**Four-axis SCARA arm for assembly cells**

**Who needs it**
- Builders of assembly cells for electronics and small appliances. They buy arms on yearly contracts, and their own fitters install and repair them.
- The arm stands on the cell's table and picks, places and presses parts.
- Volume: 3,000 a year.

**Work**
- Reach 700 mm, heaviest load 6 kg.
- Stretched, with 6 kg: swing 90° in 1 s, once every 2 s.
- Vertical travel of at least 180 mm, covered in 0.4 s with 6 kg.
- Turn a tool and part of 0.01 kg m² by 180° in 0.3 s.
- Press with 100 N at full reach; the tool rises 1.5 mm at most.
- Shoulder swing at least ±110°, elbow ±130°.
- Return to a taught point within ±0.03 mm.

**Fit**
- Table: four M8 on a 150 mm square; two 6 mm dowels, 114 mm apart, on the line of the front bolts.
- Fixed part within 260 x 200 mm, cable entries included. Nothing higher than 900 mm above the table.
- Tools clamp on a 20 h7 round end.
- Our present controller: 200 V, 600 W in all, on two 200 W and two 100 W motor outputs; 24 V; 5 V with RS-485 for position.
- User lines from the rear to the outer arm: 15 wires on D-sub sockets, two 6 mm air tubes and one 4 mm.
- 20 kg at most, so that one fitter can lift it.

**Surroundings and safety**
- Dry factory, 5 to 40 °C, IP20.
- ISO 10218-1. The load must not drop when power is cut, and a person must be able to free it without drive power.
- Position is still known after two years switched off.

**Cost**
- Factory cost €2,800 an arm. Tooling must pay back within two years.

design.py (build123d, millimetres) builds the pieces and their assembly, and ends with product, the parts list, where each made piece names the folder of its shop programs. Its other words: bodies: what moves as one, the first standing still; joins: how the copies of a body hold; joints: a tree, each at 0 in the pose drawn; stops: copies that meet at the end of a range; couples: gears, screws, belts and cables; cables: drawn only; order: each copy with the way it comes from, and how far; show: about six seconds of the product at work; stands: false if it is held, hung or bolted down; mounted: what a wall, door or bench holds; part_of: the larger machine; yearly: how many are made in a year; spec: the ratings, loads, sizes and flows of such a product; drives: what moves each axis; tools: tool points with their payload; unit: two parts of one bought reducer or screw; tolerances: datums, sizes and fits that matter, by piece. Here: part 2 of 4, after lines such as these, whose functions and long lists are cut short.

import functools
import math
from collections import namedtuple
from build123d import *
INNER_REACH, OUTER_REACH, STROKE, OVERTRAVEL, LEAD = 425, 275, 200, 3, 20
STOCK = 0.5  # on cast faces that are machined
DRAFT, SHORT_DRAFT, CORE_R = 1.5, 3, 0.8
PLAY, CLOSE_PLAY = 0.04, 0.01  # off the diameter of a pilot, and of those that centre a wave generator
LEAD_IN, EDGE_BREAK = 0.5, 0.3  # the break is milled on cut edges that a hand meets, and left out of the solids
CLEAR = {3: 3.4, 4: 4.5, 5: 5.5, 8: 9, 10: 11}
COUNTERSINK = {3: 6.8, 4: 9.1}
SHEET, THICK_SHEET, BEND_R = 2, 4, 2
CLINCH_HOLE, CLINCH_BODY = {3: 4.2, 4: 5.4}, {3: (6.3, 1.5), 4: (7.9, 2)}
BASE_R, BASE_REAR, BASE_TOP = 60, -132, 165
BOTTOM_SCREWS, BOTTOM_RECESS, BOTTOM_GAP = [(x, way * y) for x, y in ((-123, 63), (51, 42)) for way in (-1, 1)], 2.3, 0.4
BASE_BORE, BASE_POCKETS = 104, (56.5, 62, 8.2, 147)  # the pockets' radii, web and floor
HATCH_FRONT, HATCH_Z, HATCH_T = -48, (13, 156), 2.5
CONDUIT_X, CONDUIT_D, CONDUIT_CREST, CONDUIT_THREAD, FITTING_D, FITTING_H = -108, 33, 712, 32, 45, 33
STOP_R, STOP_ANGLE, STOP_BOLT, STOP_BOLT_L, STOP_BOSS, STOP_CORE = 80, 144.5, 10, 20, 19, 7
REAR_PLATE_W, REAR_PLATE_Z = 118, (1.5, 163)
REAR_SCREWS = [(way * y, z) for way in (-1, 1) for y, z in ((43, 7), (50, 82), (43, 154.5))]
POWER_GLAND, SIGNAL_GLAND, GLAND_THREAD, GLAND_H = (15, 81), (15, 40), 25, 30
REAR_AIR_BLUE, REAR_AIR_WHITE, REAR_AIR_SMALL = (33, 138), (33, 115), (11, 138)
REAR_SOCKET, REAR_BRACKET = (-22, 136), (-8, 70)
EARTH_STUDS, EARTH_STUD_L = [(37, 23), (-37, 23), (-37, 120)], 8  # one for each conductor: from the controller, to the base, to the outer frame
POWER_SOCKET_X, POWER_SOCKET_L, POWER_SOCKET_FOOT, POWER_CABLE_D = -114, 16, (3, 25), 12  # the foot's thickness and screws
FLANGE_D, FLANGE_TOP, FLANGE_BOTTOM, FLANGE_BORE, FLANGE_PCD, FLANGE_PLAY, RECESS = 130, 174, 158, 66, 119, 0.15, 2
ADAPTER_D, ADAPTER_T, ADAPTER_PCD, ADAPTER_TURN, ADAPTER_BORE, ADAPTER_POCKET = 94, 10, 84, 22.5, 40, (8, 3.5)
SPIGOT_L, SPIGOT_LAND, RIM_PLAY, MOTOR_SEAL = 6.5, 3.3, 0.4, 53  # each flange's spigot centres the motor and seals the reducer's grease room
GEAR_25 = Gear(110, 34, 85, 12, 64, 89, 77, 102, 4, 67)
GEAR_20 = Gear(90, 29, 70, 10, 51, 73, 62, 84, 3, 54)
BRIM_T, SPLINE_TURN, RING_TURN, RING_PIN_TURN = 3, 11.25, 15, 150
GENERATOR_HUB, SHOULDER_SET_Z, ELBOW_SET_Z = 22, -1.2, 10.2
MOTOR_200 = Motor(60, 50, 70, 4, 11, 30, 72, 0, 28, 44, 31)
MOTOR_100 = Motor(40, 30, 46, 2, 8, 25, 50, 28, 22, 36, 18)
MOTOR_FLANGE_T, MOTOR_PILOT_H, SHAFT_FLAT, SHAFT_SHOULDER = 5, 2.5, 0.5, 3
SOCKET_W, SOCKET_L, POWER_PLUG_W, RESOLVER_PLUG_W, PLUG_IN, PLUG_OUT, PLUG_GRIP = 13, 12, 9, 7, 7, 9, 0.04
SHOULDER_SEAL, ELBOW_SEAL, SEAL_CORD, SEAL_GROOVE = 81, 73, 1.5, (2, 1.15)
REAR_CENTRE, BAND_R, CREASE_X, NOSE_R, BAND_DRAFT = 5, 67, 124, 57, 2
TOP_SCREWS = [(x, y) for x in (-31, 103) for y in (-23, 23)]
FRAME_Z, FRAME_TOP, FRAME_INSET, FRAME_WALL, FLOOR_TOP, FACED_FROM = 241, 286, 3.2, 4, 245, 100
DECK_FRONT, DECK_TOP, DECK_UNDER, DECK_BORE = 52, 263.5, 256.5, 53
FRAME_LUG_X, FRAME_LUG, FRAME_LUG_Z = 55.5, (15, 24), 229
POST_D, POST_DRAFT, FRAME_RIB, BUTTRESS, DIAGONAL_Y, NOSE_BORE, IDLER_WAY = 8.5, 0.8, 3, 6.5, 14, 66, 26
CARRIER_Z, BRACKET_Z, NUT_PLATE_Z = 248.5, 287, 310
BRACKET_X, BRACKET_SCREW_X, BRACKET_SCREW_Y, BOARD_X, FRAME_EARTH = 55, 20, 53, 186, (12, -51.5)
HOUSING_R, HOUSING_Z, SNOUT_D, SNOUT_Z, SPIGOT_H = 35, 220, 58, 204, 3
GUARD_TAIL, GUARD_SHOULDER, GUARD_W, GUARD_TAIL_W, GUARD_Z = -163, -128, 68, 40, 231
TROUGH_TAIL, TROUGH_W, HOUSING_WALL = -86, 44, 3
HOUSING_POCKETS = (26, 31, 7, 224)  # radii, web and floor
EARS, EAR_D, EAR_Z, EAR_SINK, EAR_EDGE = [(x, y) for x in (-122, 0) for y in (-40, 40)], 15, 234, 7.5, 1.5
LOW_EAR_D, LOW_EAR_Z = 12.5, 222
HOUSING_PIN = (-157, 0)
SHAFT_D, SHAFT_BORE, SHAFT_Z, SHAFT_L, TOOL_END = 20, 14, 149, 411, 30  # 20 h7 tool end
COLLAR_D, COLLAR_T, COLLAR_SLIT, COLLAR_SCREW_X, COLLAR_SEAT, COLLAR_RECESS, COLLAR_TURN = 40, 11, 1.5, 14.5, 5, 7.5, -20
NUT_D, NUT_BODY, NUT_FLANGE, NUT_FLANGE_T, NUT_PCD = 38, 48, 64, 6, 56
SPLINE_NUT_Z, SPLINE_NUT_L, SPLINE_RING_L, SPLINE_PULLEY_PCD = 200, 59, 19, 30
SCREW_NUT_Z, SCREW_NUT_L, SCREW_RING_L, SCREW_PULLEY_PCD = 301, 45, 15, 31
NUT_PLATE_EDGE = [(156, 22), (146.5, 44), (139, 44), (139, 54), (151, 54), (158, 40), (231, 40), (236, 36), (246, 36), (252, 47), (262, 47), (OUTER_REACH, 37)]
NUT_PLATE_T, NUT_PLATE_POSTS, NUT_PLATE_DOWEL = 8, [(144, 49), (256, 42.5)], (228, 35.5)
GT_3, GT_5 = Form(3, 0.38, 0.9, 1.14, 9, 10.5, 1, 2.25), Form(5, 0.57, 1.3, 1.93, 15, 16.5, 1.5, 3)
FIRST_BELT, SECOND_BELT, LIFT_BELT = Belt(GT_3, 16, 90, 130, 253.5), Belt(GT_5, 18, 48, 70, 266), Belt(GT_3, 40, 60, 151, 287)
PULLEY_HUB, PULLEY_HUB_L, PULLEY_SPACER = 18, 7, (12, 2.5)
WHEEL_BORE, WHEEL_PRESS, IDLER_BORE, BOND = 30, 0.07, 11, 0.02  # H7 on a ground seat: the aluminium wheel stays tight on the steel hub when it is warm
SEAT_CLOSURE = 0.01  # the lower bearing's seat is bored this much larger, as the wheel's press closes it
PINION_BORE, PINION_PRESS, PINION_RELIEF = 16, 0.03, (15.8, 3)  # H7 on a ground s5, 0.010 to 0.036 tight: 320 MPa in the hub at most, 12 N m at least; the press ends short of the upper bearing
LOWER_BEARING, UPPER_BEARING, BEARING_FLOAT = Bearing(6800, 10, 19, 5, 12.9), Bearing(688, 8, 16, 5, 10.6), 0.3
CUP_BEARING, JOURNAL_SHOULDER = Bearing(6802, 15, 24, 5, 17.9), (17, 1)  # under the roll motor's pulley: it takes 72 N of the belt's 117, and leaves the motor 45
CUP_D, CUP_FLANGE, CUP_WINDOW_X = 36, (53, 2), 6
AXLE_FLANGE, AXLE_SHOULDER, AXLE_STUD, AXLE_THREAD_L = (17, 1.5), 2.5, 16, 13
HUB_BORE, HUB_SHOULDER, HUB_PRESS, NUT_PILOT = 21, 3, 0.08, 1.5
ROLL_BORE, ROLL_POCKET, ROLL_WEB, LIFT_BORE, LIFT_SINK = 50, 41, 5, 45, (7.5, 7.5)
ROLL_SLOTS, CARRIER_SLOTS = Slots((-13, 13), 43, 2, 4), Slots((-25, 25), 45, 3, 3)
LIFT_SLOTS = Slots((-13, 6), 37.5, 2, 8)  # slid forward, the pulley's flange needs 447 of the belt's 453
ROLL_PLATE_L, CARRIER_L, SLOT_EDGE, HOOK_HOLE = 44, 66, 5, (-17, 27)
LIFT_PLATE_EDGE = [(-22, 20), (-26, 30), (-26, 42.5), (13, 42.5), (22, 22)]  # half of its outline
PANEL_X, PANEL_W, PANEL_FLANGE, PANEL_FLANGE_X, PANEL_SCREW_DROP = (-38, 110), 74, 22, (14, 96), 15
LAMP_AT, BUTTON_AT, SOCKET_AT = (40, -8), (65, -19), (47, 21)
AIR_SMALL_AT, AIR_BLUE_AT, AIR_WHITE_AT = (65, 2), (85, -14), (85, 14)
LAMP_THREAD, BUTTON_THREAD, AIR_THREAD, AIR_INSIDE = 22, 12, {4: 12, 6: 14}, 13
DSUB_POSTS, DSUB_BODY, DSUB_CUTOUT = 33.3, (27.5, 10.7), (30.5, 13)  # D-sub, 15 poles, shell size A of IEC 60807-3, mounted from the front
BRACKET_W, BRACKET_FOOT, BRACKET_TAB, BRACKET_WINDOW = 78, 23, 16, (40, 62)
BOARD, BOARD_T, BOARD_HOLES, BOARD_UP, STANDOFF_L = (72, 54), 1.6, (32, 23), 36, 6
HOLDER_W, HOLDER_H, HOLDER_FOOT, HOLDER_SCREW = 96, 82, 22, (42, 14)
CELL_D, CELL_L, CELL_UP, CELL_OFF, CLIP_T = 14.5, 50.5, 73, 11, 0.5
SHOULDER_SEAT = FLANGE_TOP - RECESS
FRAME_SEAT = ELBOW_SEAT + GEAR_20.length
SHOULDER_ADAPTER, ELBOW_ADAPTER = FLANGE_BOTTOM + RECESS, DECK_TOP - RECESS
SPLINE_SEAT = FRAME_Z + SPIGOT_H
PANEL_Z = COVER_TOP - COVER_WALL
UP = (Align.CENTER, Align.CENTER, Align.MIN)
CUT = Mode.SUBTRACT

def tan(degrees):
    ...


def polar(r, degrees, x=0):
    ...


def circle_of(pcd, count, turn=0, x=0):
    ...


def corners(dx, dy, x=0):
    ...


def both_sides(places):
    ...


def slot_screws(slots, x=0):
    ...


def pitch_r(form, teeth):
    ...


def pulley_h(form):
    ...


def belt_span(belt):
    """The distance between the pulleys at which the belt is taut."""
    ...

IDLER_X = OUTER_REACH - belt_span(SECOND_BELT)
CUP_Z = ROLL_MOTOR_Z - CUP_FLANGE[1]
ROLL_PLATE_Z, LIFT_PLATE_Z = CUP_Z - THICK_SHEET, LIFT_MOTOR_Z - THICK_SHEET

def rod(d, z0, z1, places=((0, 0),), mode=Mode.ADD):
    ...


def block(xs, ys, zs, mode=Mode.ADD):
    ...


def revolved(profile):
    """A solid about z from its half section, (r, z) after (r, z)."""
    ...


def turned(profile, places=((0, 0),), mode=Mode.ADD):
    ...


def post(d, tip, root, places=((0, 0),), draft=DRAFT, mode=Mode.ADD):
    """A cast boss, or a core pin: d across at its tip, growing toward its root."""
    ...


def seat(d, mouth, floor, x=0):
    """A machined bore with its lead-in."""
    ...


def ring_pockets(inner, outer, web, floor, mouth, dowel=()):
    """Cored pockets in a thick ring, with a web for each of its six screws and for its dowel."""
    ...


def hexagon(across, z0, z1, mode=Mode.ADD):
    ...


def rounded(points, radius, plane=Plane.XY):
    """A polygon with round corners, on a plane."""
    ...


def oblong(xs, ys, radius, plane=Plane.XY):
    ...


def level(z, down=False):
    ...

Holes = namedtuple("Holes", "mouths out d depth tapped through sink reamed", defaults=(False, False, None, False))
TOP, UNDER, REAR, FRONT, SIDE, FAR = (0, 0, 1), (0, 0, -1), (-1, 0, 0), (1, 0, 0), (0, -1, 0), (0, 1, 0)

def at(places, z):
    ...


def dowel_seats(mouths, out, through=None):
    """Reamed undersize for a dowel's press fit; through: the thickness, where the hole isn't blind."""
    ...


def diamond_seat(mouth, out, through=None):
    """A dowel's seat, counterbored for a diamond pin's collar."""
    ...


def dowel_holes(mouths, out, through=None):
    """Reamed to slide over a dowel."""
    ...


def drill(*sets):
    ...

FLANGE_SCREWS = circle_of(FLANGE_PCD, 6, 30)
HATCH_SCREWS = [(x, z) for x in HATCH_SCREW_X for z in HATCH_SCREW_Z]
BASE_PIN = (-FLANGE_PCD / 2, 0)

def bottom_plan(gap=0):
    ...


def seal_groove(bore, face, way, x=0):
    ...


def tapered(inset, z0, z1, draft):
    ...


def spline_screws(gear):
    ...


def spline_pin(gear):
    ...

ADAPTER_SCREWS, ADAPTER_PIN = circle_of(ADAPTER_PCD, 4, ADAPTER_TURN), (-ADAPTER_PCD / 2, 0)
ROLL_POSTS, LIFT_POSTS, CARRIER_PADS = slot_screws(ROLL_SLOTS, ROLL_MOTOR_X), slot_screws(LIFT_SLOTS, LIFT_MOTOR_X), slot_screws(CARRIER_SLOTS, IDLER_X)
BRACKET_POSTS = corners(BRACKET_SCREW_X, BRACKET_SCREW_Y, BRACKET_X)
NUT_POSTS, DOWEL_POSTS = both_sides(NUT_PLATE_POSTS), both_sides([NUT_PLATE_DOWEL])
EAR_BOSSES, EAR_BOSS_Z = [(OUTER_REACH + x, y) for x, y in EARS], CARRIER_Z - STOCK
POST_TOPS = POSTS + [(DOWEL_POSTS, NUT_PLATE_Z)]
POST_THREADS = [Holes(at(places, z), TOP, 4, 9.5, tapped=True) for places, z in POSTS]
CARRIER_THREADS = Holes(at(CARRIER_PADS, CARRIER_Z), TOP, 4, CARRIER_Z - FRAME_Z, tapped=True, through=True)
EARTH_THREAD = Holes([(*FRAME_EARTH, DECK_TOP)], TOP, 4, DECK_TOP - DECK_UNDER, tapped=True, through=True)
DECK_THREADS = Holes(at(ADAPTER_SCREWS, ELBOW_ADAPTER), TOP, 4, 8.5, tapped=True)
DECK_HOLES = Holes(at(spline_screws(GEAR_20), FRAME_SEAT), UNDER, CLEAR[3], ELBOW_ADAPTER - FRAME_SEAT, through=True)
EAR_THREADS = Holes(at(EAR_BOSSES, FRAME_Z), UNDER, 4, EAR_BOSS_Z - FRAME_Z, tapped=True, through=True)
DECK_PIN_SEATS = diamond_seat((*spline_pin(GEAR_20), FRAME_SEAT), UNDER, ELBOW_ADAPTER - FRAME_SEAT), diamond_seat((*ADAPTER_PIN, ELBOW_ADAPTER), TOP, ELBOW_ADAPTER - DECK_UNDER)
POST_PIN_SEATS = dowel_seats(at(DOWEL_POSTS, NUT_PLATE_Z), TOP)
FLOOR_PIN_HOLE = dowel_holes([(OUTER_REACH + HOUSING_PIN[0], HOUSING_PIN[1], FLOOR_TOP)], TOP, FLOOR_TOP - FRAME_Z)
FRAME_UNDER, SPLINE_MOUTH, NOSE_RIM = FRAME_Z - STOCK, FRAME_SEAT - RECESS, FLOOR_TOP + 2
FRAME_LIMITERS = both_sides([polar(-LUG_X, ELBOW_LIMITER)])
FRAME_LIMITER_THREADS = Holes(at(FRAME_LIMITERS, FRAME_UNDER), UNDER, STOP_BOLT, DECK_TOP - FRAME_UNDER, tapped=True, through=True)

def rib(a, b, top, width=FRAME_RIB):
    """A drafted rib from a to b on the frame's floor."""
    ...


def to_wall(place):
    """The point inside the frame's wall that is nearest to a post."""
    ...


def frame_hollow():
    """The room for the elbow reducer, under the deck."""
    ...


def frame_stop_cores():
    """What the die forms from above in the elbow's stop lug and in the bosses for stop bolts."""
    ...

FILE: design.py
@functools.cache
def frame_casting():
    height = FRAME_TOP - FLOOR_TOP
    rim = FRAME_INSET + (FRAME_TOP - FRAME_Z) * tan(BAND_DRAFT) + FRAME_WALL
    with BuildPart(mode=Mode.PRIVATE) as tray:
        loft(tapered(rim + height * tan(1), FLOOR_TOP, FRAME_TOP, -1), ruled=True)
        fillet(tray.edges().group_by(Axis.Z)[0], 1.5)
        with BuildSketch(Plane.XZ):  # the deck over the elbow
            Polygon((-100, FRAME_Z), (DECK_FRONT + 1, FRAME_Z), (DECK_FRONT, DECK_TOP), (-100, DECK_TOP), align=None)
        extrude(amount=100, both=True, mode=CUT)
    with BuildPart() as frame:
        loft(tapered(FRAME_INSET, FRAME_UNDER, FRAME_TOP, BAND_DRAFT), ruled=True)
        add(tray.part, mode=CUT)
        for places, z in POST_TOPS:
            post(POST_D, z + STOCK, FLOOR_TOP - 1, places, POST_DRAFT)
        post(POST_D + 2, CARRIER_Z + STOCK, FLOOR_TOP - 1, CARRIER_PADS, SHORT_DRAFT)
        post(POST_D, EAR_BOSS_Z, FLOOR_TOP - 1, EAR_BOSSES, SHORT_DRAFT)
        post(NOSE_BORE + 8, NOSE_RIM, FLOOR_TOP - 1, [(OUTER_REACH, 0)], SHORT_DRAFT)
        for rear, front, side, way in ((0, 2, 0, -1), (1, 3, 1, 1)):
            rib((DECK_FRONT - 2, ROLL_POSTS[rear][1]), ROLL_POSTS[front], DECK_TOP - 1)
            rib((DECK_FRONT - 2, way * DIAGONAL_Y), LIFT_POSTS[rear], DECK_TOP - 1, FRAME_WALL)
            rib(LIFT_POSTS[rear], to_wall(LIFT_POSTS[rear]), FRAME_TOP - 1)
            rib(LIFT_POSTS[rear], LIFT_POSTS[front], LIFT_PLATE_Z - 2)
            rib(LIFT_POSTS[front], NUT_POSTS[side], LIFT_PLATE_Z - 2, BUTTRESS)  # takes the bridge's shear
        for place in BRACKET_POSTS + NUT_POSTS + DOWEL_POSTS:
            rib(place, to_wall(place), FRAME_TOP - 1, BUTTRESS)
        add(frame_hollow(), mode=CUT)
        post(GEAR_20.pilot + 9, SPLINE_MOUTH, DECK_UNDER + 1, draft=SHORT_DRAFT)
        post(POST_D, FRAME_SEAT - 6, DECK_UNDER + 1, ADAPTER_SCREWS, SHORT_DRAFT)
        post(STOP_BOSS - 1, FRAME_UNDER, DECK_UNDER + 1, FRAME_LIMITERS, 2)
        post(GEAR_20.pilot - 2 * STOCK, FRAME_SEAT - STOCK, FRAME_SEAT - 7, draft=1, mode=CUT)
        r = ADAPTER_D / 2 - STOCK  # the motor's seat, with its lead-in cast on
        turned([(0, ELBOW_ADAPTER + STOCK), (r - 0.1, ELBOW_ADAPTER + STOCK), (r, DECK_TOP - STOCK - LEAD_IN), (r + STOCK + LEAD_IN, DECK_TOP), (0, DECK_TOP)], mode=CUT)
        post(DECK_BORE - 2 * STOCK - 1, FRAME_SEAT - STOCK, DECK_TOP, draft=SHORT_DRAFT, mode=CUT)
        post(NOSE_BORE - 2 * STOCK - 0.6, FRAME_UNDER, NOSE_RIM, [(OUTER_REACH, 0)], SHORT_DRAFT, CUT)
        post(IDLER_WAY, FRAME_UNDER, FLOOR_TOP, [(IDLER_X, 0)], SHORT_DRAFT, CUT)
        (l, w), x = FRAME_LUG, FRAME_LUG_X + 0.5
        extrude(oblong((x - l / 2, x + l / 2), (-w / 2, w / 2), 3, level(FRAME_UNDER, down=True)), FRAME_UNDER - FRAME_LUG_Z, taper=SHORT_DRAFT)  # elbow stop
        add(frame_stop_cores(), mode=CUT)
    return frame.part


def make_outer_frame():
    with BuildPart() as frame:
        add(frame_casting())
        block((FACED_FROM, 2 * OUTER_REACH), (-BAND_R, BAND_R), (FRAME_UNDER, FRAME_Z), CUT)  # the housing's face, cut with the reducer's seat
        for places, z in POST_TOPS + [(CARRIER_PADS, CARRIER_Z)]:
            rod(POST_D + 3, z, z + STOCK, places, CUT)
        seat(GEAR_20.pilot, SPLINE_MOUTH, FRAME_SEAT)
        seat(ADAPTER_D, DECK_TOP, ELBOW_ADAPTER)
        seat(DECK_BORE, ELBOW_ADAPTER, FRAME_SEAT)
        seat(NOSE_BORE, FRAME_Z, NOSE_RIM, OUTER_REACH)
        drill(*POST_THREADS, CARRIER_THREADS, EARTH_THREAD, DECK_THREADS, DECK_HOLES, EAR_THREADS, FRAME_LIMITER_THREADS, *DECK_PIN_SEATS, POST_PIN_SEATS, FLOOR_PIN_HOLE)
    return frame.part


# ---------------------------------------------------------------- Lower housing
NUT_SCREWS = circle_of(NUT_PCD, 6, 30)
SPLINE_THREADS = Holes(at(NUT_SCREWS, SPLINE_SEAT), TOP, 4, 9.5, tapped=True)
EAR_HOLES = Holes(at(EARS, FRAME_Z), TOP, CLEAR[4], FRAME_Z - EAR_Z, through=True)
HOUSING_PIN_SEAT = dowel_seats([(*HOUSING_PIN, FRAME_Z)], TOP)
SPLINE_BORE_Z = SPLINE_SEAT - SPLINE_RING_L - 1


def guard_body(wall):
    """The belt guard behind the nut's housing; with a wall, the room in it."""
    top, half, tail = FRAME_Z + STOCK, GUARD_W / 2 - wall, GUARD_TAIL_W / 2 - wall / 2
    with BuildPart() as guard:
        front = -6.5 * wall
        plan = [(GUARD_TAIL + wall, -tail), (GUARD_SHOULDER + wall / 4, -half), (front, -half), (front, half), (GUARD_SHOULDER + wall / 4, half), (GUARD_TAIL + wall, tail)]
        extrude(rounded(plan, 8 - wall, level(top, down=True)), top - GUARD_Z - wall, taper=SHORT_DRAFT)
        fillet(guard.edges().group_by(Axis.Z)[0], 3.5 - wall if wall else 2)
        half = TROUGH_W / 2 - wall
        loft([oblong((TROUGH_TAIL + wall - 3, 0), (-half - 1, half + 1), 7 - wall, level(GUARD_Z + 1 + wall)), oblong((TROUGH_TAIL + wall + 5, -1), (-half, half), 6 - wall, level(HOUSING_Z + 0.5 + wall))], ruled=True)
    return guard.part


@functools.cache
def housing_cores():
    """What the die forms from above: the belt's trough and the spline nut's bore."""
    bore, top = NUT_BODY / 2 - STOCK, SPLINE_SEAT + STOCK
    with BuildPart() as cores:
        add(guard_body(HOUSING_WALL))
        post(NOSE_BORE + 2, FRAME_Z + STOCK, SNOUT_Z, draft=2, mode=CUT)
        post(POST_D, FRAME_Z + STOCK, GUARD_Z, [HOUSING_PIN], SHORT_DRAFT, CUT)
        turned([(0, SNOUT_Z), (NUT_D / 2 + 1.5, SNOUT_Z), (NUT_D / 2 + 2, SNOUT_Z + 4), (bore - 1, SNOUT_Z + 6), (bore, top), (0, top)])
        ring_pockets(*HOUSING_POCKETS, top)
    return cores.part


def ear(x, y, d, z):
    """A round-edged boss beside the housing, down to z."""
    top = FRAME_Z + STOCK
    with BuildPart(mode=Mode.PRIVATE) as boss:
        extrude(oblong((x - d / 2, x + d / 2), sorted((y + math.copysign(d / 2, y), y * 0.6)), d / 2 - 0.5, level(top, down=True)), top - z, taper=DRAFT)
        fillet(boss.edges().group_by(Axis.Z)[0], EAR_EDGE)
    add(boss.part)


@functools.cache
def housing_casting():
    top = FRAME_Z + STOCK
    with BuildPart() as housing:
        add(guard_body(0))
        for x, y in EARS:
            ear(x, y, EAR_D, GUARD_Z - 1)
        for x, y in EARS[2:]:
            ear(x, y, LOW_EAR_D, LOW_EAR_Z)
        post(EAR_SINK, EAR_Z, LOW_EAR_Z, EARS, 2, CUT)  # the screws' heads are sunk
        spigot = NOSE_BORE / 2 + STOCK
        turned([(0, SNOUT_Z), (SNOUT_D / 2 - 1, SNOUT_Z), (SNOUT_D / 2 - 0.4, SNOUT_Z + 0.6), (SNOUT_D / 2, HOUSING_Z), (HOUSING_R - 3, HOUSING_Z), (HOUSING_R - 1, HOUSING_Z + 2), (HOUSING_R, GUARD_Z + 4), (HOUSING_R + 0.2, top),
                (spigot + 0.2, top), (spigot, SPLINE_SEAT + STOCK), (0, SPLINE_SEAT + STOCK)])
        add(housing_cores(), mode=CUT)
    return housing.part


def make_lower_housing():
    with BuildPart() as housing:
        add(housing_casting())
        r = (NOSE_BORE - PLAY) / 2
        turned([(r, FRAME_Z), (200, FRAME_Z), (200, SPLINE_SEAT + 1), (0, SPLINE_SEAT + 1), (0, SPLINE_SEAT), (r - LEAD_IN, SPLINE_SEAT), (r, SPLINE_SEAT - LEAD_IN)], mode=CUT)
        seat(NUT_BODY, SPLINE_SEAT, SPLINE_BORE_Z)
        drill(SPLINE_THREADS, EAR_HOLES, HOUSING_PIN_SEAT)
    return housing.part


# ---------------------------------------------------------------- Turned pieces
C = LEAD_IN
FLANGE_HOLES = Holes(at(FLANGE_SCREWS, FLANGE_TOP - BASE_TOP), TOP, CLEAR[5], FLANGE_TOP - BASE_TOP, through=True, sink=(9, 5.3))
FLANGE_SPLINE_HOLES = Holes(at(spline_screws(GEAR_25), SHOULDER_ADAPTER - BASE_TOP), UNDER, CLEAR[4], SHOULDER_SEAT - SHOULDER_ADAPTER, through=True, sink=(8, 6.5))
FLANGE_ADAPTER_THREADS = Holes(at([(x, -y) for x, y in ADAPTER_SCREWS], SHOULDER_ADAPTER - BASE_TOP), UNDER, 4, 8.5, tapped=True)
ADAPTER_HOLES = Holes(at(ADAPTER_SCREWS, ADAPTER_T), TOP, CLEAR[4], ADAPTER_T, through=True)
ADAPTER_THREADS = Holes(at(circle_of(MOTOR_200.pcd, 4, 45), ADAPTER_T), TOP, 4, 8.5, tapped=True)
FLANGE_PIN_HOLE = dowel_holes([(*BASE_PIN, 0)], UNDER)
FLANGE_PIN_SEATS = diamond_seat((*spline_pin(GEAR_25), SHOULDER_SEAT - BASE_TOP), TOP), diamond_seat((*ADAPTER_PIN, SHOULDER_ADAPTER - BASE_TOP), UNDER)
ADAPTER_PIN_HOLE = dowel_holes([(*ADAPTER_PIN, ADAPTER_T)], TOP, ADAPTER_T)
AXLE_Z, WHEEL_H, IDLER_H = CARRIER_Z + THICK_SHEET, pulley_h(GT_3), pulley_h(GT_3) + pulley_h(GT_5)
BEARING_Z = AXLE_Z + AXLE_SHOULDER, FIRST_BELT.z + IDLER_H - UPPER_BEARING.width
AXLE_TOP = FIRST_BELT.z + IDLER_H + BEARING_FLOAT - AXLE_Z
AXLE_THREAD = Holes([(0, 0, AXLE_TOP)], TOP, 4, 9, tapped=True)
SHAFT_MOTOR_SCREWS = circle_of(MOTOR_100.pcd, MOTOR_100.screws, 45)
CUP_BOTTOM, CUP_WINDOW = FIRST_BELT.z - PULLEY_HUB_L - CUP_Z, (FIRST_BELT.z - CUP_Z, -THICK_SHEET)
CUP_HOLES = Holes(at(SHAFT_MOTOR_SCREWS, CUP_FLANGE[1]), TOP, CLEAR[4], CUP_FLANGE[1], through=True)
ROLL_SHOULDER, LIFT_HUB_T = SECOND_BELT.z - SPLINE_NUT_Z - SPLINE_NUT_L, SCREW_NUT_Z - LIFT_BELT.z
ROLL_HUB_T = ROLL_SHOULDER + pulley_h(GT_5)
ROLL_HUB_HOLES = Holes(at(circle_of(SPLINE_PULLEY_PCD, 4, 45), ROLL_WEB), TOP, CLEAR[4], ROLL_WEB, through=True)
LIFT_HUB_HOLES = Holes(at(circle_of(SCREW_PULLEY_PCD, 4, 45), LIFT_HUB_T), TOP, CLEAR[4], LIFT_HUB_T, through=True, sink=LIFT_SINK)
COLLAR_HOLE = Holes([(COLLAR_SCREW_X, -COLLAR_SEAT, COLLAR_T / 2)], SIDE, CLEAR[4], COLLAR_SEAT, through=True)
COLLAR_THREAD = Holes([(COLLAR_SCREW_X, COLLAR_SLIT / 2, COLLAR_T / 2)], SIDE, 4, 15.5, tapped=True, through=True)
COLLAR_SET_THREAD = Holes([(0, -COLLAR_D / 2, COLLAR_T / 2)], SIDE, 4, (COLLAR_D - SHAFT_D) / 2 + 0.5, tapped=True, through=True)


def shoulder_flange_section():
    top, bottom, rim, spigot = FLANGE_TOP - BASE_TOP, FLANGE_BOTTOM - BASE_TOP, FLANGE_D / 2, (BASE_BORE - FLANGE_PLAY) / 2
    gear, motor, bore = GEAR_25.pilot / 2, ADAPTER_D / 2, FLANGE_BORE / 2
    return [(bore, bottom + RECESS + C), (bore + C, bottom + RECESS), (motor, bottom + RECESS), (motor, bottom + C), (motor + C, bottom), (spigot - C, bottom), (spigot, bottom + C), (spigot, 0), (rim - C, 0), (rim, C),
            (rim, top - C), (rim - C, top), (gear + C, top), (gear, top - C), (gear, top - RECESS), (bore, top - RECESS)]


def make_shoulder_flange():
    with BuildPart() as flange:
        turned(shoulder_flange_section())
        drill(FLANGE_HOLES, FLANGE_SPLINE_HOLES, FLANGE_ADAPTER_THREADS, FLANGE_PIN_HOLE, *FLANGE_PIN_SEATS)
    return flange.part


def motor_flange_section(seal_bore):
    rim, pilot, bore, spigot, floor = (ADAPTER_D - RIM_PLAY) / 2, MOTOR_200.pilot / 2, ADAPTER_BORE / 2, (seal_bore - CLOSE_PLAY) / 2, ADAPTER_T - 3
    return [(bore, -SPIGOT_L), (spigot - 0.3, -SPIGOT_L), (spigot, 0.3 - SPIGOT_L), (spigot, 0), (rim - C, 0), (rim, C), (rim, ADAPTER_T - C), (rim - C, ADAPTER_T),
            (pilot + C, ADAPTER_T), (pilot, ADAPTER_T - C), (pilot, floor), (bore, floor)]


def motor_flange_features(seal_bore):
    width, depth = SEAL_GROOVE
    turned(motor_flange_section(seal_bore))
    turned([(r, -SPIGOT_LAND - z) for r, z in ((seal_bore / 2 - depth, 0), (seal_bore / 2, 0), (seal_bore / 2, width), (seal_bore / 2 - depth, width))], mode=CUT)
    seal_groove(MOTOR_SEAL, ADAPTER_T, -1)
    drill(ADAPTER_HOLES, ADAPTER_THREADS, ADAPTER_PIN_HOLE)


def make_shoulder_motor_flange():
    with BuildPart() as flange:
        motor_flange_features(FLANGE_BORE)
    return flange.part


def make_elbow_motor_flange():
    (width, depth), r = ADAPTER_POCKET, GEAR_20.inner_pcd / 2
    with BuildPart() as flange:
        motor_flange_features(DECK_BORE)
        turned([(r - width / 2, 0), (r + width / 2, 0), (r + width / 2, depth), (r - width / 2, depth)], mode=CUT)  # over the reducer's screw heads
    return flange.part


def idler_hub_section():
    """The wheel's seat and the pinion's; each bearing's outer ring stops on a shoulder that faces outward."""
    wheel, pinion, bore, bearing = (WHEEL_BORE + WHEEL_PRESS) / 2, (PINION_BORE + PINION_PRESS) / 2, IDLER_BORE / 2, (LOWER_BEARING.d + BOND + SEAT_CLOSURE) / 2
    neck, end = PINION_RELIEF[0] / 2, BEARING_Z[1] - FIRST_BELT.z - PINION_RELIEF[1]
    floor, top, relief = BEARING_Z[0] + LOWER_BEARING.width - FIRST_BELT.z, BEARING_Z[1] - FIRST_BELT.z, LOWER_BEARING.d / 2 - 1.2
    return [(bearing + C, 0), (wheel - C, 0), (wheel, C), (wheel, WHEEL_H), (pinion, WHEEL_H), (pinion, end - C), (neck, end), (neck, top - 0.3), (neck - 0.3, top), (bore + 1, top), (bore, top - 1),
            (bore, floor + 1), (relief, floor + 1), (relief, floor), (bearing, floor), (bearing, C)]


def make_idler_hub():
    with BuildPart() as hub:
        turned(idler_hub_section())
    return hub.part


def axle_section():
    """The inner rings slide on and aren't clamped: the lower one lies on the shoulder, the upper one floats under the end screw's washer."""
    (d, t), stud, ring = AXLE_FLANGE, UPPER_BEARING.bore / 2, LOWER_BEARING.ring / 2 - 0.3
    lower, upper, step = (LOWER_BEARING.bore - CLOSE_PLAY) / 2, (UPPER_BEARING.bore - CLOSE_PLAY) / 2, BEARING_Z[1] - AXLE_Z - 0.5
    return [(0, -AXLE_STUD), (stud - 0.9, -AXLE_STUD), (stud, 0.9 - AXLE_STUD), (stud, 0), (d / 2, 0), (d / 2, t), (ring, t), (ring, AXLE_SHOULDER), (lower, AXLE_SHOULDER),
            (lower, step - 2), (upper, step), (upper, AXLE_TOP - C), (upper - C, AXLE_TOP), (0, AXLE_TOP)]


def make_idler_axle():
    with BuildPart() as axle:
        turned(axle_section())
        drill(AXLE_THREAD)
    return axle.part


def cup_section():
    """The motor's pilot and the bearing's seat are one boring. The bearing floats in its seat, so that the motor's own take no thrust."""
    (d, t), r, pilot, bearing = CUP_FLANGE, CUP_D / 2, MOTOR_100.pilot / 2, (CUP_BEARING.d + CLOSE_PLAY) / 2
    return [(bearing, CUP_BOTTOM), (r - C, CUP_BOTTOM), (r, CUP_BOTTOM + C), (r, 0), (d / 2, 0), (d / 2, t), (pilot + C, t), (pilot, t - C), (pilot, CUP_WINDOW[0]),
            (bearing + C, CUP_WINDOW[0]), (bearing, CUP_WINDOW[0] - C)]


def make_bearing_cup():  # hangs through the roll motor's plate; the pulley and its bearing pass through the belt's loop inside it
    with BuildPart() as cup:
        turned(cup_section())
        block((CUP_WINDOW_X, CUP_D), (-CUP_D, CUP_D), CUP_WINDOW, CUT)  # the belt's way out
        drill(CUP_HOLES)
    return cup.part


def spacer_section():
    bore, (d, length) = MOTOR_100.shaft / 2 + 0.1, PULLEY_SPACER
    return [(bore, 0), (d / 2, 0), (d / 2, length), (bore, length)]


def make_pulley_spacer():  # between the motor shaft's shoulder and its pulley
    with BuildPart() as spacer:
        turned(spacer_section())
    return spacer.part


def hub_section(pulley_bore, shoulder, top):
    """From the bore, over the pilot for the nut and a shoulder, along the pulley's press seat."""
    pilot, press, rim = NUT_D / 2, (pulley_bore + HUB_PRESS) / 2, pulley_bore / 2 + HUB_SHOULDER
    return [(HUB_BORE / 2, 0), (pilot, 0), (pilot, C - NUT_PILOT), (pilot + C, -NUT_PILOT), (rim, -NUT_PILOT), (rim, shoulder), (press, shoulder), (press, top - C), (press - C, top)]


def roll_hub_section():
    return hub_section(ROLL_BORE, ROLL_SHOULDER, ROLL_HUB_T) + [(ROLL_POCKET / 2, ROLL_HUB_T), (ROLL_POCKET / 2, ROLL_WEB), (HUB_BORE / 2, ROLL_WEB)]


def make_roll_hub():
    with BuildPart() as hub:
        turned(roll_hub_section())
        drill(ROLL_HUB_HOLES)
    return hub.part


def lift_hub_section():
    return hub_section(LIFT_BORE, LIFT_HUB_T - pulley_h(GT_3), LIFT_HUB_T) + [(HUB_BORE / 2, LIFT_HUB_T)]


def make_lift_hub():
    with BuildPart() as hub:
        turned(lift_hub_section())
        drill(LIFT_HUB_HOLES)
    return hub.part


def collar_section():
    bore, rim = SHAFT_D / 2, COLLAR_D / 2
    return [(bore + C, 0), (rim - C, 0), (rim, C), (rim, COLLAR_T - C), (rim - C, COLLAR_T), (bore + C, COLLAR_T), (bore, COLLAR_T - C), (bore, C)]


def make_stop_collar():
    with BuildPart() as collar:
        turned(collar_section())
        block((0, COLLAR_D), (-COLLAR_SLIT / 2, COLLAR_SLIT / 2), (0, COLLAR_T), CUT)
        with BuildSketch(Plane.XZ.offset(COLLAR_SEAT)):  # the recess for the screw's head
            SlotCenterPoint((COLLAR_D / 2, COLLAR_T / 2), (COLLAR_SCREW_X, COLLAR_T / 2), COLLAR_RECESS)
        extrude(amount=COLLAR_D / 2, mode=CUT)
        drill(COLLAR_HOLE, COLLAR_THREAD, COLLAR_SET_THREAD)
    return collar.part


# ---------------------------------------------------------------- Sheet pieces
HATCH_GAP = 0.3
HOLDER_FEET = [(HOLDER_SCREW[1], way * HOLDER_SCREW[0]) for way in (-1, 1)]
REAR_HOLDER_SCREWS = [(REAR_BRACKET[0] - x, REAR_BRACKET[1] + y) for x, y in HOLDER_FEET]
PANEL_SCREW_X = (BRACKET_X - BRACKET_SCREW_X, BRACKET_X + BRACKET_SCREW_X)
BRACKET_H, BRACKET_HOLE_Z = PANEL_Z - 8 - BRACKET_Z, PANEL_Z - PANEL_SCREW_DROP - BRACKET_Z
HOLDER_NUTS = [(x, BOARD_UP + y) for x, y in corners(*BOARD_HOLES)] + [(0, CELL_UP)]

HOLDER_THREADS = Holes([(0, REAR_BRACKET[1] - POWER_GLAND[1] + way * POWER_SOCKET_FOOT[1], POWER_SOCKET_X + POWER_SOCKET_L / 2 - BASE_REAR) for way in (-1, 1)], REAR, 3, SHEET, tapped=True, through=True)
NUT_PLATE_HOLES = Holes(at(NUT_POSTS, NUT_PLATE_T), TOP, CLEAR[4], NUT_PLATE_T, through=True)
NUT_PLATE_THREADS = Holes([(OUTER_REACH + x, y, NUT_PLATE_T) for x, y in NUT_SCREWS], TOP, 4, NUT_PLATE_T, tapped=True, through=True)
NUT_PLATE_PIN_HOLES = dowel_holes(at(DOWEL_POSTS, NUT_PLATE_T), TOP, NUT_PLATE_T)
BOARD_THREADS = Holes(at(corners(*BOARD_HOLES[::-1], BOARD_X), NUT_PLATE_T), TOP, 3, NUT_PLATE_T, tapped=True, through=True)


def holes_in(places, d):
    with Locations(*places):
        Circle(d / 2, mode=CUT)


def slotted_plate(outline, slots):
    """A plate that slides on four screws to set a belt's tension. outline: its corners on the side of +y."""
    add(rounded(outline + [(x, -y) for x, y in outline[::-1]], 4))
    with Locations(*slot_screws(slots, (slots.take_up - slots.slack) / 2)):
        SlotCenterToCenter(slots.take_up + slots.slack, CLEAR[4], mode=CUT)


def square_edge(length, slots):
    return [(way * length / 2, slots.y + SLOT_EDGE) for way in (-1, 1)]


def dsub_cutout(place):
    with Locations(place):
        RectangleRounded(*DSUB_CUTOUT, 2, mode=CUT)
        SlotCenterToCenter(DSUB_POSTS, 3.2, mode=CUT)


def make_side_plate():
    with BuildPart() as plate:
        with BuildSketch():
            add(oblong((BASE_REAR + HATCH_GAP, HATCH_FRONT - HATCH_GAP), (HATCH_Z[0] + HATCH_GAP, HATCH_Z[1] - HATCH_GAP), 2))
        extrude(amount=HATCH_T)
        with Locations(*at(HATCH_SCREWS, HATCH_T)):
            CounterSinkHole(CLEAR[3] / 2, COUNTERSINK[3] / 2, counter_sink_angle=90)
    return plate.part


def make_bottom_plate():
    with BuildPart() as plate:
        extrude(bottom_plan(), SHEET, dir=TOP)
        with Locations(*at(BOTTOM_SCREWS, SHEET)):
            CounterSinkHole(CLEAR[3] / 2, COUNTERSINK[3] / 2, counter_sink_angle=90)
    return plate.part


def make_connector_plate():
    with BuildPart() as plate:
        with BuildSketch():
            add(oblong((-REAR_PLATE_W / 2, REAR_PLATE_W / 2), REAR_PLATE_Z, 3))
            holes_in(REAR_SCREWS + REAR_HOLDER_SCREWS, CLEAR[4])
            holes_in([POWER_GLAND, SIGNAL_GLAND], GLAND_THREAD + 0.3)
            holes_in([REAR_AIR_BLUE, REAR_AIR_WHITE], AIR_THREAD[6] + 0.3)
            holes_in([REAR_AIR_SMALL], AIR_THREAD[4] + 0.3)
            dsub_cutout(REAR_SOCKET)
            holes_in(EARTH_STUDS, 4)
        extrude(amount=SHEET)
    return plate.part


def motor_plate_plan(outline, slots, pilot):
    with BuildSketch(mode=Mode.PRIVATE) as plan:
        slotted_plate(outline, slots)
        holes_in([(0, 0)], pilot + 0.2)
        holes_in(SHAFT_MOTOR_SCREWS, 4)
        holes_in(both_sides([HOOK_HOLE]), CLEAR[4])  # for the cord of a force gauge
    return plan.sketch


def make_roll_motor_plate():  # wide enough for a driver to pass the user panel
    with BuildPart() as plate:
        extrude(motor_plate_plan(square_edge(ROLL_PLATE_L, ROLL_SLOTS), ROLL_SLOTS, CUP_D), THICK_SHEET)
    return plate.part


def make_lift_motor_plate():
    with BuildPart() as plate:
        extrude(motor_plate_plan(LIFT_PLATE_EDGE, LIFT_SLOTS, MOTOR_100.pilot), THICK_SHEET)
    return plate.part


def make_idler_carrier():  # its front edge is levered off the dowel posts' ribs
    with BuildPart() as plate:
        with BuildSketch():
            slotted_plate(square_edge(CARRIER_L, CARRIER_SLOTS), CARRIER_SLOTS)
            holes_in([(0, 0)], UPPER_BEARING.bore + 0.2)
        extrude(amount=THICK_SHEET)
    return plate.part


def nut_plate_plan(bore):
    """Waisted, so that a driver reaches the belts' tension screws."""
    with BuildSketch(mode=Mode.PRIVATE) as plan:
        Polygon(*[(x, -y) for x, y in NUT_PLATE_EDGE], *NUT_PLATE_EDGE[::-1], align=None)
        fillet(plan.vertices().filter_by(lambda v: v.X < OUTER_REACH), 3)
        with Locations((OUTER_REACH, 0)):
            Circle(NUT_PLATE_EDGE[-1][1])
            Circle(bore / 2, mode=CUT)
    return plan.face()


def make_screw_nut_plate():
    with BuildPart() as plate:
        extrude(nut_plate_plan(NUT_BODY), NUT_PLATE_T, dir=TOP)
        seat(NUT_BODY, NUT_PLATE_T, 0, OUTER_REACH)
        drill(NUT_PLATE_HOLES, NUT_PLATE_THREADS, NUT_PLATE_PIN_HOLES, BOARD_THREADS)
    return plate.part


def bend_zone(plane, length):
    """A quarter bend; the plane's origin is its outer corner, and the legs run along the plane's +x and +y."""
    r = BEND_R + SHEET
    with BuildSketch(plane, mode=Mode.PRIVATE) as zone:
        with Locations((r, r)):
            Circle(r)
            Circle(BEND_R, mode=CUT)
        Rectangle(2 * r, 2 * r, mode=Mode.INTERSECT)
    extrude(zone.sketch, length / 2, both=True)


def leg(width, length, radius=3):
    """The flat of a leg beyond its bend, along +y, with round outer corners."""
    face = Face(Wire.make_polygon([(-width / 2, BEND_R + SHEET), (width / 2, BEND_R + SHEET), (width / 2, length), (-width / 2, length)]))
    return face.fillet_2d(radius, face.vertices().group_by(Axis.Y)[-1])


@functools.cache
def panel_face():
    half = PANEL_W / 2 - BEND_R - SHEET
    with BuildSketch() as face:
        with Locations((sum(PANEL_X) / 2, 0)):
            Rectangle(PANEL_X[1] - PANEL_X[0], 2 * half)
        fillet(face.vertices().group_by(Axis.X)[0], 13)
        fillet(face.vertices().group_by(Axis.X)[-1], 4)
        holes_in([(0, 0)], CONDUIT_THREAD + 0.3)
        holes_in([LAMP_AT], LAMP_THREAD + 0.3)
        holes_in([BUTTON_AT], BUTTON_THREAD + 0.3)
        holes_in([AIR_SMALL_AT], AIR_THREAD[4] + 0.3)
        holes_in([AIR_BLUE_AT, AIR_WHITE_AT], AIR_THREAD[6] + 0.3)
        dsub_cutout(SOCKET_AT)
        holes_in(TOP_SCREWS, CLINCH_HOLE[4])
    return face.sketch


def make_user_panel():
    middle, length = sum(PANEL_FLANGE_X) / 2, PANEL_FLANGE_X[1] - PANEL_FLANGE_X[0]
    with BuildPart() as panel:
        extrude(panel_face(), -SHEET)
        for way in (-1, 1):  # flanges
            bend_zone(Plane((middle, way * PANEL_W / 2, 0), x_dir=(0, -way, 0), z_dir=(way, 0, 0)), length)
            with BuildSketch(Plane((middle, way * PANEL_W / 2, 0), x_dir=(-way, 0, 0), z_dir=(0, -way, 0))):
                add(leg(length, PANEL_FLANGE))
                holes_in([(x - middle, PANEL_SCREW_DROP) for x in PANEL_SCREW_X], CLINCH_HOLE[4])
            extrude(amount=SHEET)
    return panel.part


def make_panel_bracket():
    with BuildPart() as bracket:
        for x in (-BRACKET_SCREW_X, BRACKET_SCREW_X):  # two feet, which leave the roll motor's screws free
            with BuildSketch(Plane((x, 0, 0))):
                add(leg(BRACKET_TAB, BRACKET_FOOT))
                holes_in([(0, BRACKET_SCREW_Y - PANEL_W / 2)], CLEAR[4])
            extrude(amount=SHEET)
            bend_zone(Plane.YZ.offset(x), BRACKET_TAB)
        with BuildSketch(Plane.XZ):
            add(leg(BRACKET_W, BRACKET_H))
            holes_in([(way * BRACKET_SCREW_X, BRACKET_HOLE_Z) for way in (-1, 1)], CLEAR[4] + 0.5)
            with Locations((0, BRACKET_H / 2)):
                RectangleRounded(*BRACKET_WINDOW, 8, mode=CUT)
        extrude(amount=-SHEET)
    return bracket.part


def make_board_bracket():
    with BuildPart() as bracket:
        with BuildSketch(Plane((0, 0, 0), x_dir=(0, -1, 0), z_dir=(0, 0, 1))):
            add(leg(HOLDER_W, HOLDER_FOOT))
            holes_in([(y, x) for x, y in HOLDER_FEET], CLEAR[4])
        extrude(amount=SHEET)
        bend_zone(Plane.XZ, HOLDER_W)
        with BuildSketch(Plane.YZ):
            add(leg(HOLDER_W, HOLDER_H, 8))
            holes_in(HOLDER_NUTS, CLINCH_HOLE[3])
        extrude(amount=SHEET)
        drill(HOLDER_THREADS)
    return bracket.part


def make_converter_board():
    with BuildPart() as board:
        with BuildSketch():
            RectangleRounded(*BOARD, 2)
            holes_in(corners(*BOARD_HOLES), 3.2)
        extrude(amount=BOARD_T)
    return board.part


# ---------------------------------------------------------------- Bought drive units
def ring(bore, d, z0, z1, c=0.3):
    turned([(bore / 2, z0), (d / 2 - c, z0), (d / 2, z0 + c), (d / 2, z1 - c), (d / 2 - c, z1), (bore / 2, z1)])


def make_circular_spline(gear):
    with BuildPart() as spline:
        ring(gear.teeth_d + 0.2, gear.pilot - CLOSE_PLAY, 0, gear.spline_h)
        for z0 in (0, gear.spline_h - 0.75):  # O-ring grooves
            turned([(gear.seal / 2 - 0.2, z0), (gear.seal / 2 + 1.2, z0), (gear.seal / 2 + 1.2, z0 + 0.75), (gear.seal / 2 - 0.2, z0 + 0.75)], mode=CUT)
        rod(CLEAR[gear.screw], 0, gear.spline_h, spline_screws(gear), CUT)
        drill(dowel_holes([(*spline_pin(gear), 0)], UNDER))
    return spline.part


def race(gear, play):
    """The crossed rollers' track, as points of a half section."""
    r, z = gear.race_d / 2 + play, (gear.spline_h + gear.length - BRIM_T) / 2
    return [(r, z - 3), (r + 3, z), (r, z + 3)]


def make_inner_ring(gear):
    with BuildPart() as inner:
        bore, top = gear.teeth_d / 2 + 1, gear.length - BRIM_T - 0.5
        turned([(bore, gear.spline_h), (gear.race_d / 2, gear.spline_h), *race(gear, 0), (gear.race_d / 2, top), (bore, top)])
        rod(gear.screw, gear.spline_h, gear.spline_h + 13, spline_screws(gear), CUT)
    return inner.part


def ring_pin_hole(gear):
    return dowel_holes([(*polar(gear.outer_pcd / 2, RING_PIN_TURN), gear.length)], TOP)


def make_outer_ring(gear):
    with BuildPart() as outer:
        bore, rim, z0, z1 = gear.race_d / 2 + 0.04, (gear.d - PLAY) / 2, gear.spline_h + 1, gear.length - BRIM_T
        turned([(bore, z0), *race(gear, 0.04), (bore, z1), (rim, z1), (rim, z0 + C), (rim - C, z0)])
        rod(gear.screw, z1 - 12, z1, circle_of(gear.outer_pcd, 12, RING_TURN), CUT)
        drill(ring_pin_hole(gear))
    return outer.part


def make_flexspline(gear):
    with BuildPart() as hat:
        r, boss, rim, top = gear.teeth_d / 2, gear.race_d / 2 - 3, (gear.d - PLAY) / 2, gear.length
        turned([(r - 0.7, 1), (r, 1), (r, top - 2), (boss, top - 2), (boss, top - BRIM_T), (rim, top - BRIM_T), (rim, top - C), (rim - C, top), (boss - 2, top), (boss - 2, top - 1.3), (r - 0.7, top - 1.3)])
        rod(CLEAR[gear.screw], top - BRIM_T, top, circle_of(gear.outer_pcd, 12, RING_TURN), CUT)
        drill(ring_pin_hole(gear))
        if gear is GEAR_25:
            rod(5.5, top, top + 3, circle_of(gear.outer_pcd, 4))  # heads of the supplier's screws
    return hat.part


def set_screw_places(r, z):
    return [Location(Plane((*polar(r, a), z), z_dir=(*polar(1, a), 0))) for a in (0, 90)]


def set_screw_holes(size, bore, hub, z):
    with Locations(*set_screw_places(bore / 2 - 1, z)):
        Cylinder(size / 2, (hub - bore) / 2 + 1, align=UP, mode=CUT)


def make_wave_generator(gear, shaft_end, set_z):
    """Its hub stops on the motor shaft's shoulder."""
    bore, hub, r = MOTOR_200.shaft / 2, GENERATOR_HUB / 2, gear.teeth_d / 2 - 0.75
    z0, z1 = shaft_end - MOTOR_200.shaft_l + SHAFT_SHOULDER, shaft_end + 1
    with BuildPart() as generator:
        turned([(bore + C, z0), (hub, z0), (hub, 1), (r - 6, 1), (r - 6, 2), (r - 2, 2), (r - 2, 1), (r, 1), (r, 7.5), (r - C, 8), (r - 2, 8), (r - 2, 7), (hub, 7), (hub, z1), (bore, z1), (bore, z0 + C)])
        set_screw_holes(4, MOTOR_200.shaft, GENERATOR_HUB, set_z)
    return generator.part


def motor_block(motor, z0, z1):
    """The motor's square body, its corners fluted for the screws."""
    extrude(oblong((-motor.square / 2, motor.square / 2), (-motor.square / 2, motor.square / 2), 2, level(z0)), z1 - z0)
    for a in (45, 135, 225, 315):
        add(Location((0, 0, z0), a) * Solid.extrude(oblong((motor.pcd / 2 - 4.8, motor.square), (-6, 6), 4.5), (0, 0, z1 - z0)), mode=CUT)


def socket_x(motor):
    return (motor.square + SOCKET_W) / 2


def plug_pocket(width):
    Box(width, width, PLUG_IN, align=UP, mode=CUT)
    Box(2, width / 2 + 1, PLUG_IN, align=(Align.CENTER, Align.MIN, Align.MIN), mode=CUT)  # key


def make_motor_housing(motor):
    """Origin on the mounting face, the shaft along +z. The power socket is on +x and the resolver's on -x; both open toward the tail."""
    half, tail = motor.square / 2, -motor.stator_l
    with BuildPart() as housing:
        motor_block(motor, tail, -MOTOR_FLANGE_T)
        extrude(oblong((-half, half), (-half, half), half / 5, level(-MOTOR_FLANGE_T)), MOTOR_FLANGE_T)
        ring(motor.shaft, motor.pilot - CLOSE_PLAY, 0, MOTOR_PILOT_H)
        rod(CLEAR[4], -MOTOR_FLANGE_T, 0, circle_of(motor.pcd, motor.screws, 45), CUT)
        rod(motor.square - 8, tail + 7, -9, mode=CUT)
        rod(motor.shaft + PLAY, tail, 0, mode=CUT)
        rod(motor.shaft + 3 + PLAY, -9, MOTOR_PILOT_H, mode=CUT)
        for x, width in ((-socket_x(motor), RESOLVER_PLUG_W), (socket_x(motor), POWER_PLUG_W)):
            with Locations((x, 0, tail)):
                Box(SOCKET_W, SOCKET_W, SOCKET_L, align=UP)
                plug_pocket(width)
    return housing.part


def make_motor_stator(motor):
    with BuildPart() as stator:
        bore, rim, z0, z1 = motor.rotor_d / 2 + 0.5, motor.square / 2 - 4, 8 - motor.stator_l, -10
        turned([(bore + 1, z0), (rim - 1.5, z0), (rim - 1.5, z0 + 5), (rim, z0 + 5), (rim, z1 - 5), (rim - 1.5, z1 - 5), (rim - 1.5, z1), (bore + 1, z1), (bore + 1, z1 - 5), (bore, z1 - 5), (bore, z0 + 5), (bore + 1, z0 + 5)])
    return stator.part


def make_motor_rotor(motor):
    r, tail = motor.shaft / 2, -motor.stator_l - motor.brake_l
    with BuildPart() as rotor:
        ring(0, motor.shaft, tail - 14, motor.shaft_l, C)
        rod(motor.shaft + 4, 7.05 - motor.stator_l, -9.05)
        rod(motor.shaft + 3, -9.05, SHAFT_SHOULDER)
        rod(motor.rotor_d, 13 - motor.stator_l, -15)
        rod(motor.shaft + 7, tail - 13, tail - 5)  # the resolver's rotor
        if motor.brake_l:
            rod(motor.square - 11, -motor.stator_l - 6, -motor.stator_l - 3)  # brake disc on its hub
            rod(motor.shaft + 4, -motor.stator_l - 8, -motor.stator_l - 1)
        block((r - SHAFT_FLAT, r), (-r, r), (6, motor.shaft_l), CUT)
        block((-r, r), (r - SHAFT_FLAT, r), (6, motor.shaft_l), CUT)
    return rotor.part


def make_motor_brake(motor):
    with BuildPart() as brake:
        top = -motor.stator_l
        motor_block(motor, top - motor.brake_l, top)
        rod(motor.square - 10, top - 6.1, top - 2.9, mode=CUT)
        rod(motor.shaft + 5, top - motor.brake_l, top, mode=CUT)
    return brake.part


def make_motor_resolver(motor):
    with BuildPart() as resolver:
        top, r = -motor.stator_l - motor.brake_l, motor.tail_d / 2
        turned([(r, top), (r, top - motor.tail_l + 2), (r - 2, top - motor.tail_l), (0, top - motor.tail_l), (0, top - 16), (motor.shaft / 2 + 4, top - 16), (motor.shaft / 2 + 4, top)])
    return resolver.part


@functools.cache
def make_motor_plug(width):
    with BuildPart() as plug:
        Box(width + PLUG_GRIP, width + PLUG_GRIP, PLUG_IN, align=UP)
        block((-1, 1), (0, width / 2 + 1), (0, PLUG_IN))  # key
        with Locations((0, 0, -PLUG_OUT)):
            Box(width + 2, width + 2, PLUG_OUT, align=UP)
        rod(5.2, -PLUG_OUT, -2, mode=CUT)
    return plug.part


PULLEY_SET_Z = -PULLEY_HUB_L / 2


def toothed_rim(form, teeth, turn=0, flanges=2):
    """A pulley's grooves and flanges, from z = 0 up; the first groove lies turn from +x."""
    tips, groove = pitch_r(form, teeth) - form.land, form.pitch / 3  # each groove is one arc that fits the belt's tooth
    with BuildSketch(level(form.flange), mode=Mode.PRIVATE) as rim:
        Circle(tips)
        with PolarLocations(tips - form.tooth + groove, teeth, turn):
            Circle(groove + CLOSE_PLAY, mode=CUT)
    extrude(rim.sketch, pulley_h(form) - flanges * form.flange)
    for z in (0, form.flange + form.face)[:flanges]:
        rod(2 * (tips + form.rise), z, z + form.flange)


def make_pulley(form, teeth, bore, flanges=2):
    with BuildPart() as pulley:
        toothed_rim(form, teeth, flanges=flanges)
        rod(bore, 0, pulley_h(form), mode=CUT)
    return pulley.part


def make_motor_pulley(belt, hub):
    with BuildPart() as pulley:
        toothed_rim(belt.form, belt.small, 180 / belt.small * (belt.teeth % 2))
        ring(0, hub, -PULLEY_HUB_L, 0)
        rod(max(hub, JOURNAL_SHOULDER[0]), -JOURNAL_SHOULDER[1], 0)
        rod(MOTOR_100.shaft, -PULLEY_HUB_L, pulley_h(belt.form), mode=CUT)
        set_screw_holes(3, MOTOR_100.shaft, hub, PULLEY_SET_Z)
    return pulley.part


def make_belt(belt):
    """Origin under the small pulley; the large pulley lies along +x."""
    form, span = belt.form, belt_span(belt)
    small, large, length = pitch_r(form, belt.small), pitch_r(form, belt.large), belt.teeth * form.pitch
    lean = math.asin((large - small) / span)
    wrap, run = large * (math.pi / 2 + lean), span * math.cos(lean)

    def point(s, out, along=0):  # s round the pitch line from the far side of the large pulley; out and along from there
        if s > length / 2:
            x, y, z = point(length - s, out, -along)
            return x, -y, z
        turn = min(s, wrap) / large + max(s - wrap - run, 0) / small
        share = min(max(s - wrap, 0), run) / run
        r = large + (small - large) * share + out
        return span * (1 - share) + r * math.cos(turn) - along * math.sin(turn), r * math.sin(turn) + along * math.cos(turn), (pulley_h(form) - form.width) / 2

    half = math.sqrt(form.tooth * (2 * form.pitch / 3 - form.tooth))
    teeth = [(point(s, -form.land, -half), point(s, -form.land - form.tooth), point(s, -form.land, half)) for s in range(0, length, form.pitch)]
    inside = [edge for tooth, after in zip(teeth, teeth[1:] + teeth[:1]) for edge in (Edge.make_three_point_arc(*tooth), Edge.make_line(tooth[2], after[0]))]
    a, b, c, d, e, f = (point(s, form.back) for s in (length - wrap, 0, wrap, wrap + run, length / 2, length - wrap - run))
    back = Wire([Edge.make_three_point_arc(a, b, c), Edge.make_line(c, d), Edge.make_three_point_arc(d, e, f), Edge.make_line(f, a)])
    with BuildPart() as loop:
        extrude(Face(back, [Wire(inside)]), form.width, dir=TOP)
    return loop.part


SPLINE_TRACKS = circle_of(SHAFT_D + 1, 3, 60)


def make_shaft():
    r = SHAFT_D / 2
    with BuildPart() as shaft:
        ring(SHAFT_BORE, SHAFT_D, 0, SHAFT_L, C)
        section = Face(Wire.make_polygon([(r + 0.4, 0, -1.5), (r - 0.8, 0, -0.4), (r - 0.8, 0, 0.4), (r + 0.4, 0, 1.5)]))
        turn = Solid.sweep(section, Edge.make_helix(LEAD, LEAD, r), is_frenet=True)
        for k in range(int((SHAFT_L - TOOL_END - COLLAR_T) / LEAD)):  # the ball screw's track
            add(Location((0, 0, TOOL_END + COLLAR_T - 3 + k * LEAD), 100) * turn, mode=CUT, clean=False)
        rod(2, 0, SHAFT_L, SPLINE_TRACKS, CUT)
        block((r - 1, r), (-r, r), (10, 20), CUT)  # 1 mm flat for the tool's set screw
        add(Location(Plane((0, -r, 15), z_dir=SIDE)) * revolved([(0, -2), (2.5, 0.5), (0, 0.5)]), mode=CUT)  # 4 mm conical dimple
    return shaft.part


def bearing_rows(z0, z1, play):
    """The two ball rows between a nut and its outer ring."""
    r = (NUT_D - PLAY) / 2 + play
    return [p for z in (z0 + 4, z1 - 4) for p in ((r, z - 2), (r + 2, z), (r, z + 2))]


def make_nut_ring(length):
    """Origin under the flange."""
    bore, body, rim = (NUT_D + PLAY) / 2, (NUT_BODY - PLAY) / 2, NUT_FLANGE / 2
    with BuildPart() as outer:
        turned([(bore, -length), *bearing_rows(-length, NUT_FLANGE_T, PLAY), (bore, NUT_FLANGE_T), (rim, NUT_FLANGE_T), (rim, 0), (body, 0), (body, C - length), (body - C, -length)])
        rod(CLEAR[4], 0, NUT_FLANGE_T, NUT_SCREWS, CUT)
    return outer.part


def nut_body(z0, z1, length):
    bore, r = (SHAFT_D + PLAY) / 2, (NUT_D - PLAY) / 2
    turned([(bore + C, z0), (r - C, z0), (r, z0 + C), *bearing_rows(-length, NUT_FLANGE_T, 0), (r, z1 - C), (r - C, z1), (bore + C, z1), (bore, z1 - C), (bore, z0 + C)])


SCREW_SEAT = NUT_PLATE_Z + NUT_PLATE_T
SPLINE_TOP, SCREW_UNDER = SPLINE_NUT_Z + SPLINE_NUT_L - SPLINE_SEAT, SCREW_NUT_Z - SCREW_SEAT


def make_spline_nut():
    with BuildPart() as nut:
        nut_body(SPLINE_TOP - SPLINE_NUT_L, SPLINE_TOP, SPLINE_RING_L)
        rod(2 - PLAY, SPLINE_TOP - SPLINE_NUT_L + 5, SPLINE_TOP - 5, SPLINE_TRACKS)  # the loaded ball rows
        rod(4, SPLINE_TOP - 9, SPLINE_TOP, circle_of(SPLINE_PULLEY_PCD, 4, 45), CUT)
    return nut.part


def make_screw_nut():
    with BuildPart() as nut:
        nut_body(SCREW_UNDER, SCREW_UNDER + SCREW_NUT_L, SCREW_RING_L)
        rod(4, SCREW_UNDER, SCREW_UNDER + 8, circle_of(SCREW_PULLEY_PCD, 4, 45), CUT)
    return nut.part


def make_bearing_ring(size, inner, under=0):
    """under: how far the outside is drawn into its tolerance."""
    bore, w = size.bore / 2, size.width
    with BuildPart() as bearing:
        if inner:
            turned([(bore + 0.2, 0), (size.ring / 2, 0), (size.ring / 2, w), (bore + 0.2, w), (bore, w - 0.2), (bore, 0.2)])
        else:
            ring(size.ring + 0.06, size.d - under, 0, w)
    return bearing.part


# ---------------------------------------------------------------- Bought fittings: z = 0 is the panel's outer face
FITTING_BORE, FITTING_HEX, FITTING_IN, GRIP_D, GRIP_Z = 27, 8, 9, 30, (2, 14)
LANES, LANE_D = circle_of(19.2, 9) + circle_of(4.4, 2, 90), (5, 4, 6, 6, 4, 6, 2.5, 5, 5, 3, 3)  # the cables and tubes, side by side in the conduit


def make_conduit_fitting():
    with BuildPart() as fitting:
        rod(CONDUIT_THREAD, -FITTING_IN, 0)
        ring(0, FITTING_D, 0, 3)
        hexagon(39, 3, FITTING_HEX)
        rod(38, FITTING_HEX, 24)
        rod(FITTING_BORE, -FITTING_IN, GRIP_Z[0], mode=CUT)
        rod(GRIP_D, *GRIP_Z, mode=CUT)
        rod(CONDUIT_D + 0.4, GRIP_Z[1], 24, mode=CUT)
    return fitting.part


def make_harness_grip():  # takes pull and twist off the plugs
    with BuildPart() as grip:
        with BuildSketch():
            Circle(GRIP_D / 2)
            for lane, d in zip(LANES, LANE_D):
                holes_in([lane], d)
        extrude(amount=GRIP_Z[1] - GRIP_Z[0])
    return grip.part


def make_conduit_cap():
    bore, r = CONDUIT_D / 2 + 0.2, FITTING_D / 2 - 1.2
    with BuildPart() as cap:
        turned([(19, FITTING_HEX + 1), (r, FITTING_HEX + 1), (r, FITTING_H - 3), (r - 3, FITTING_H), (bore, FITTING_H), (bore, 24), (19, 24)])
        with BuildSketch(Plane.XZ) as grip:
            Polygon((r - 1, FITTING_HEX + 1), (r + 1.2, FITTING_HEX + 2), (r + 1.2, FITTING_H - 5), (r - 1, FITTING_H - 3), align=None)
        rib_solid = extrude(grip.sketch, 2.2, both=True, mode=Mode.PRIVATE)
        with PolarLocations(0, 18):
            add(rib_solid)
    return cap.part


def make_gland():
    with BuildPart() as gland:
        rod(GLAND_THREAD, -9, 0)
        rod(30, 0, 1)
        hexagon(30, 1, 7)
        rod(26, 7, 10)
        hexagon(30, 10, 21)
        turned([(0, 21), (15, 21), (14.3, 25), (12.5, 28.3), (10, GLAND_H), (0, GLAND_H)])
        rod(20, -9, 8, mode=CUT)
        rod(POWER_CABLE_D, 8, GLAND_H, mode=CUT)
    return gland.part
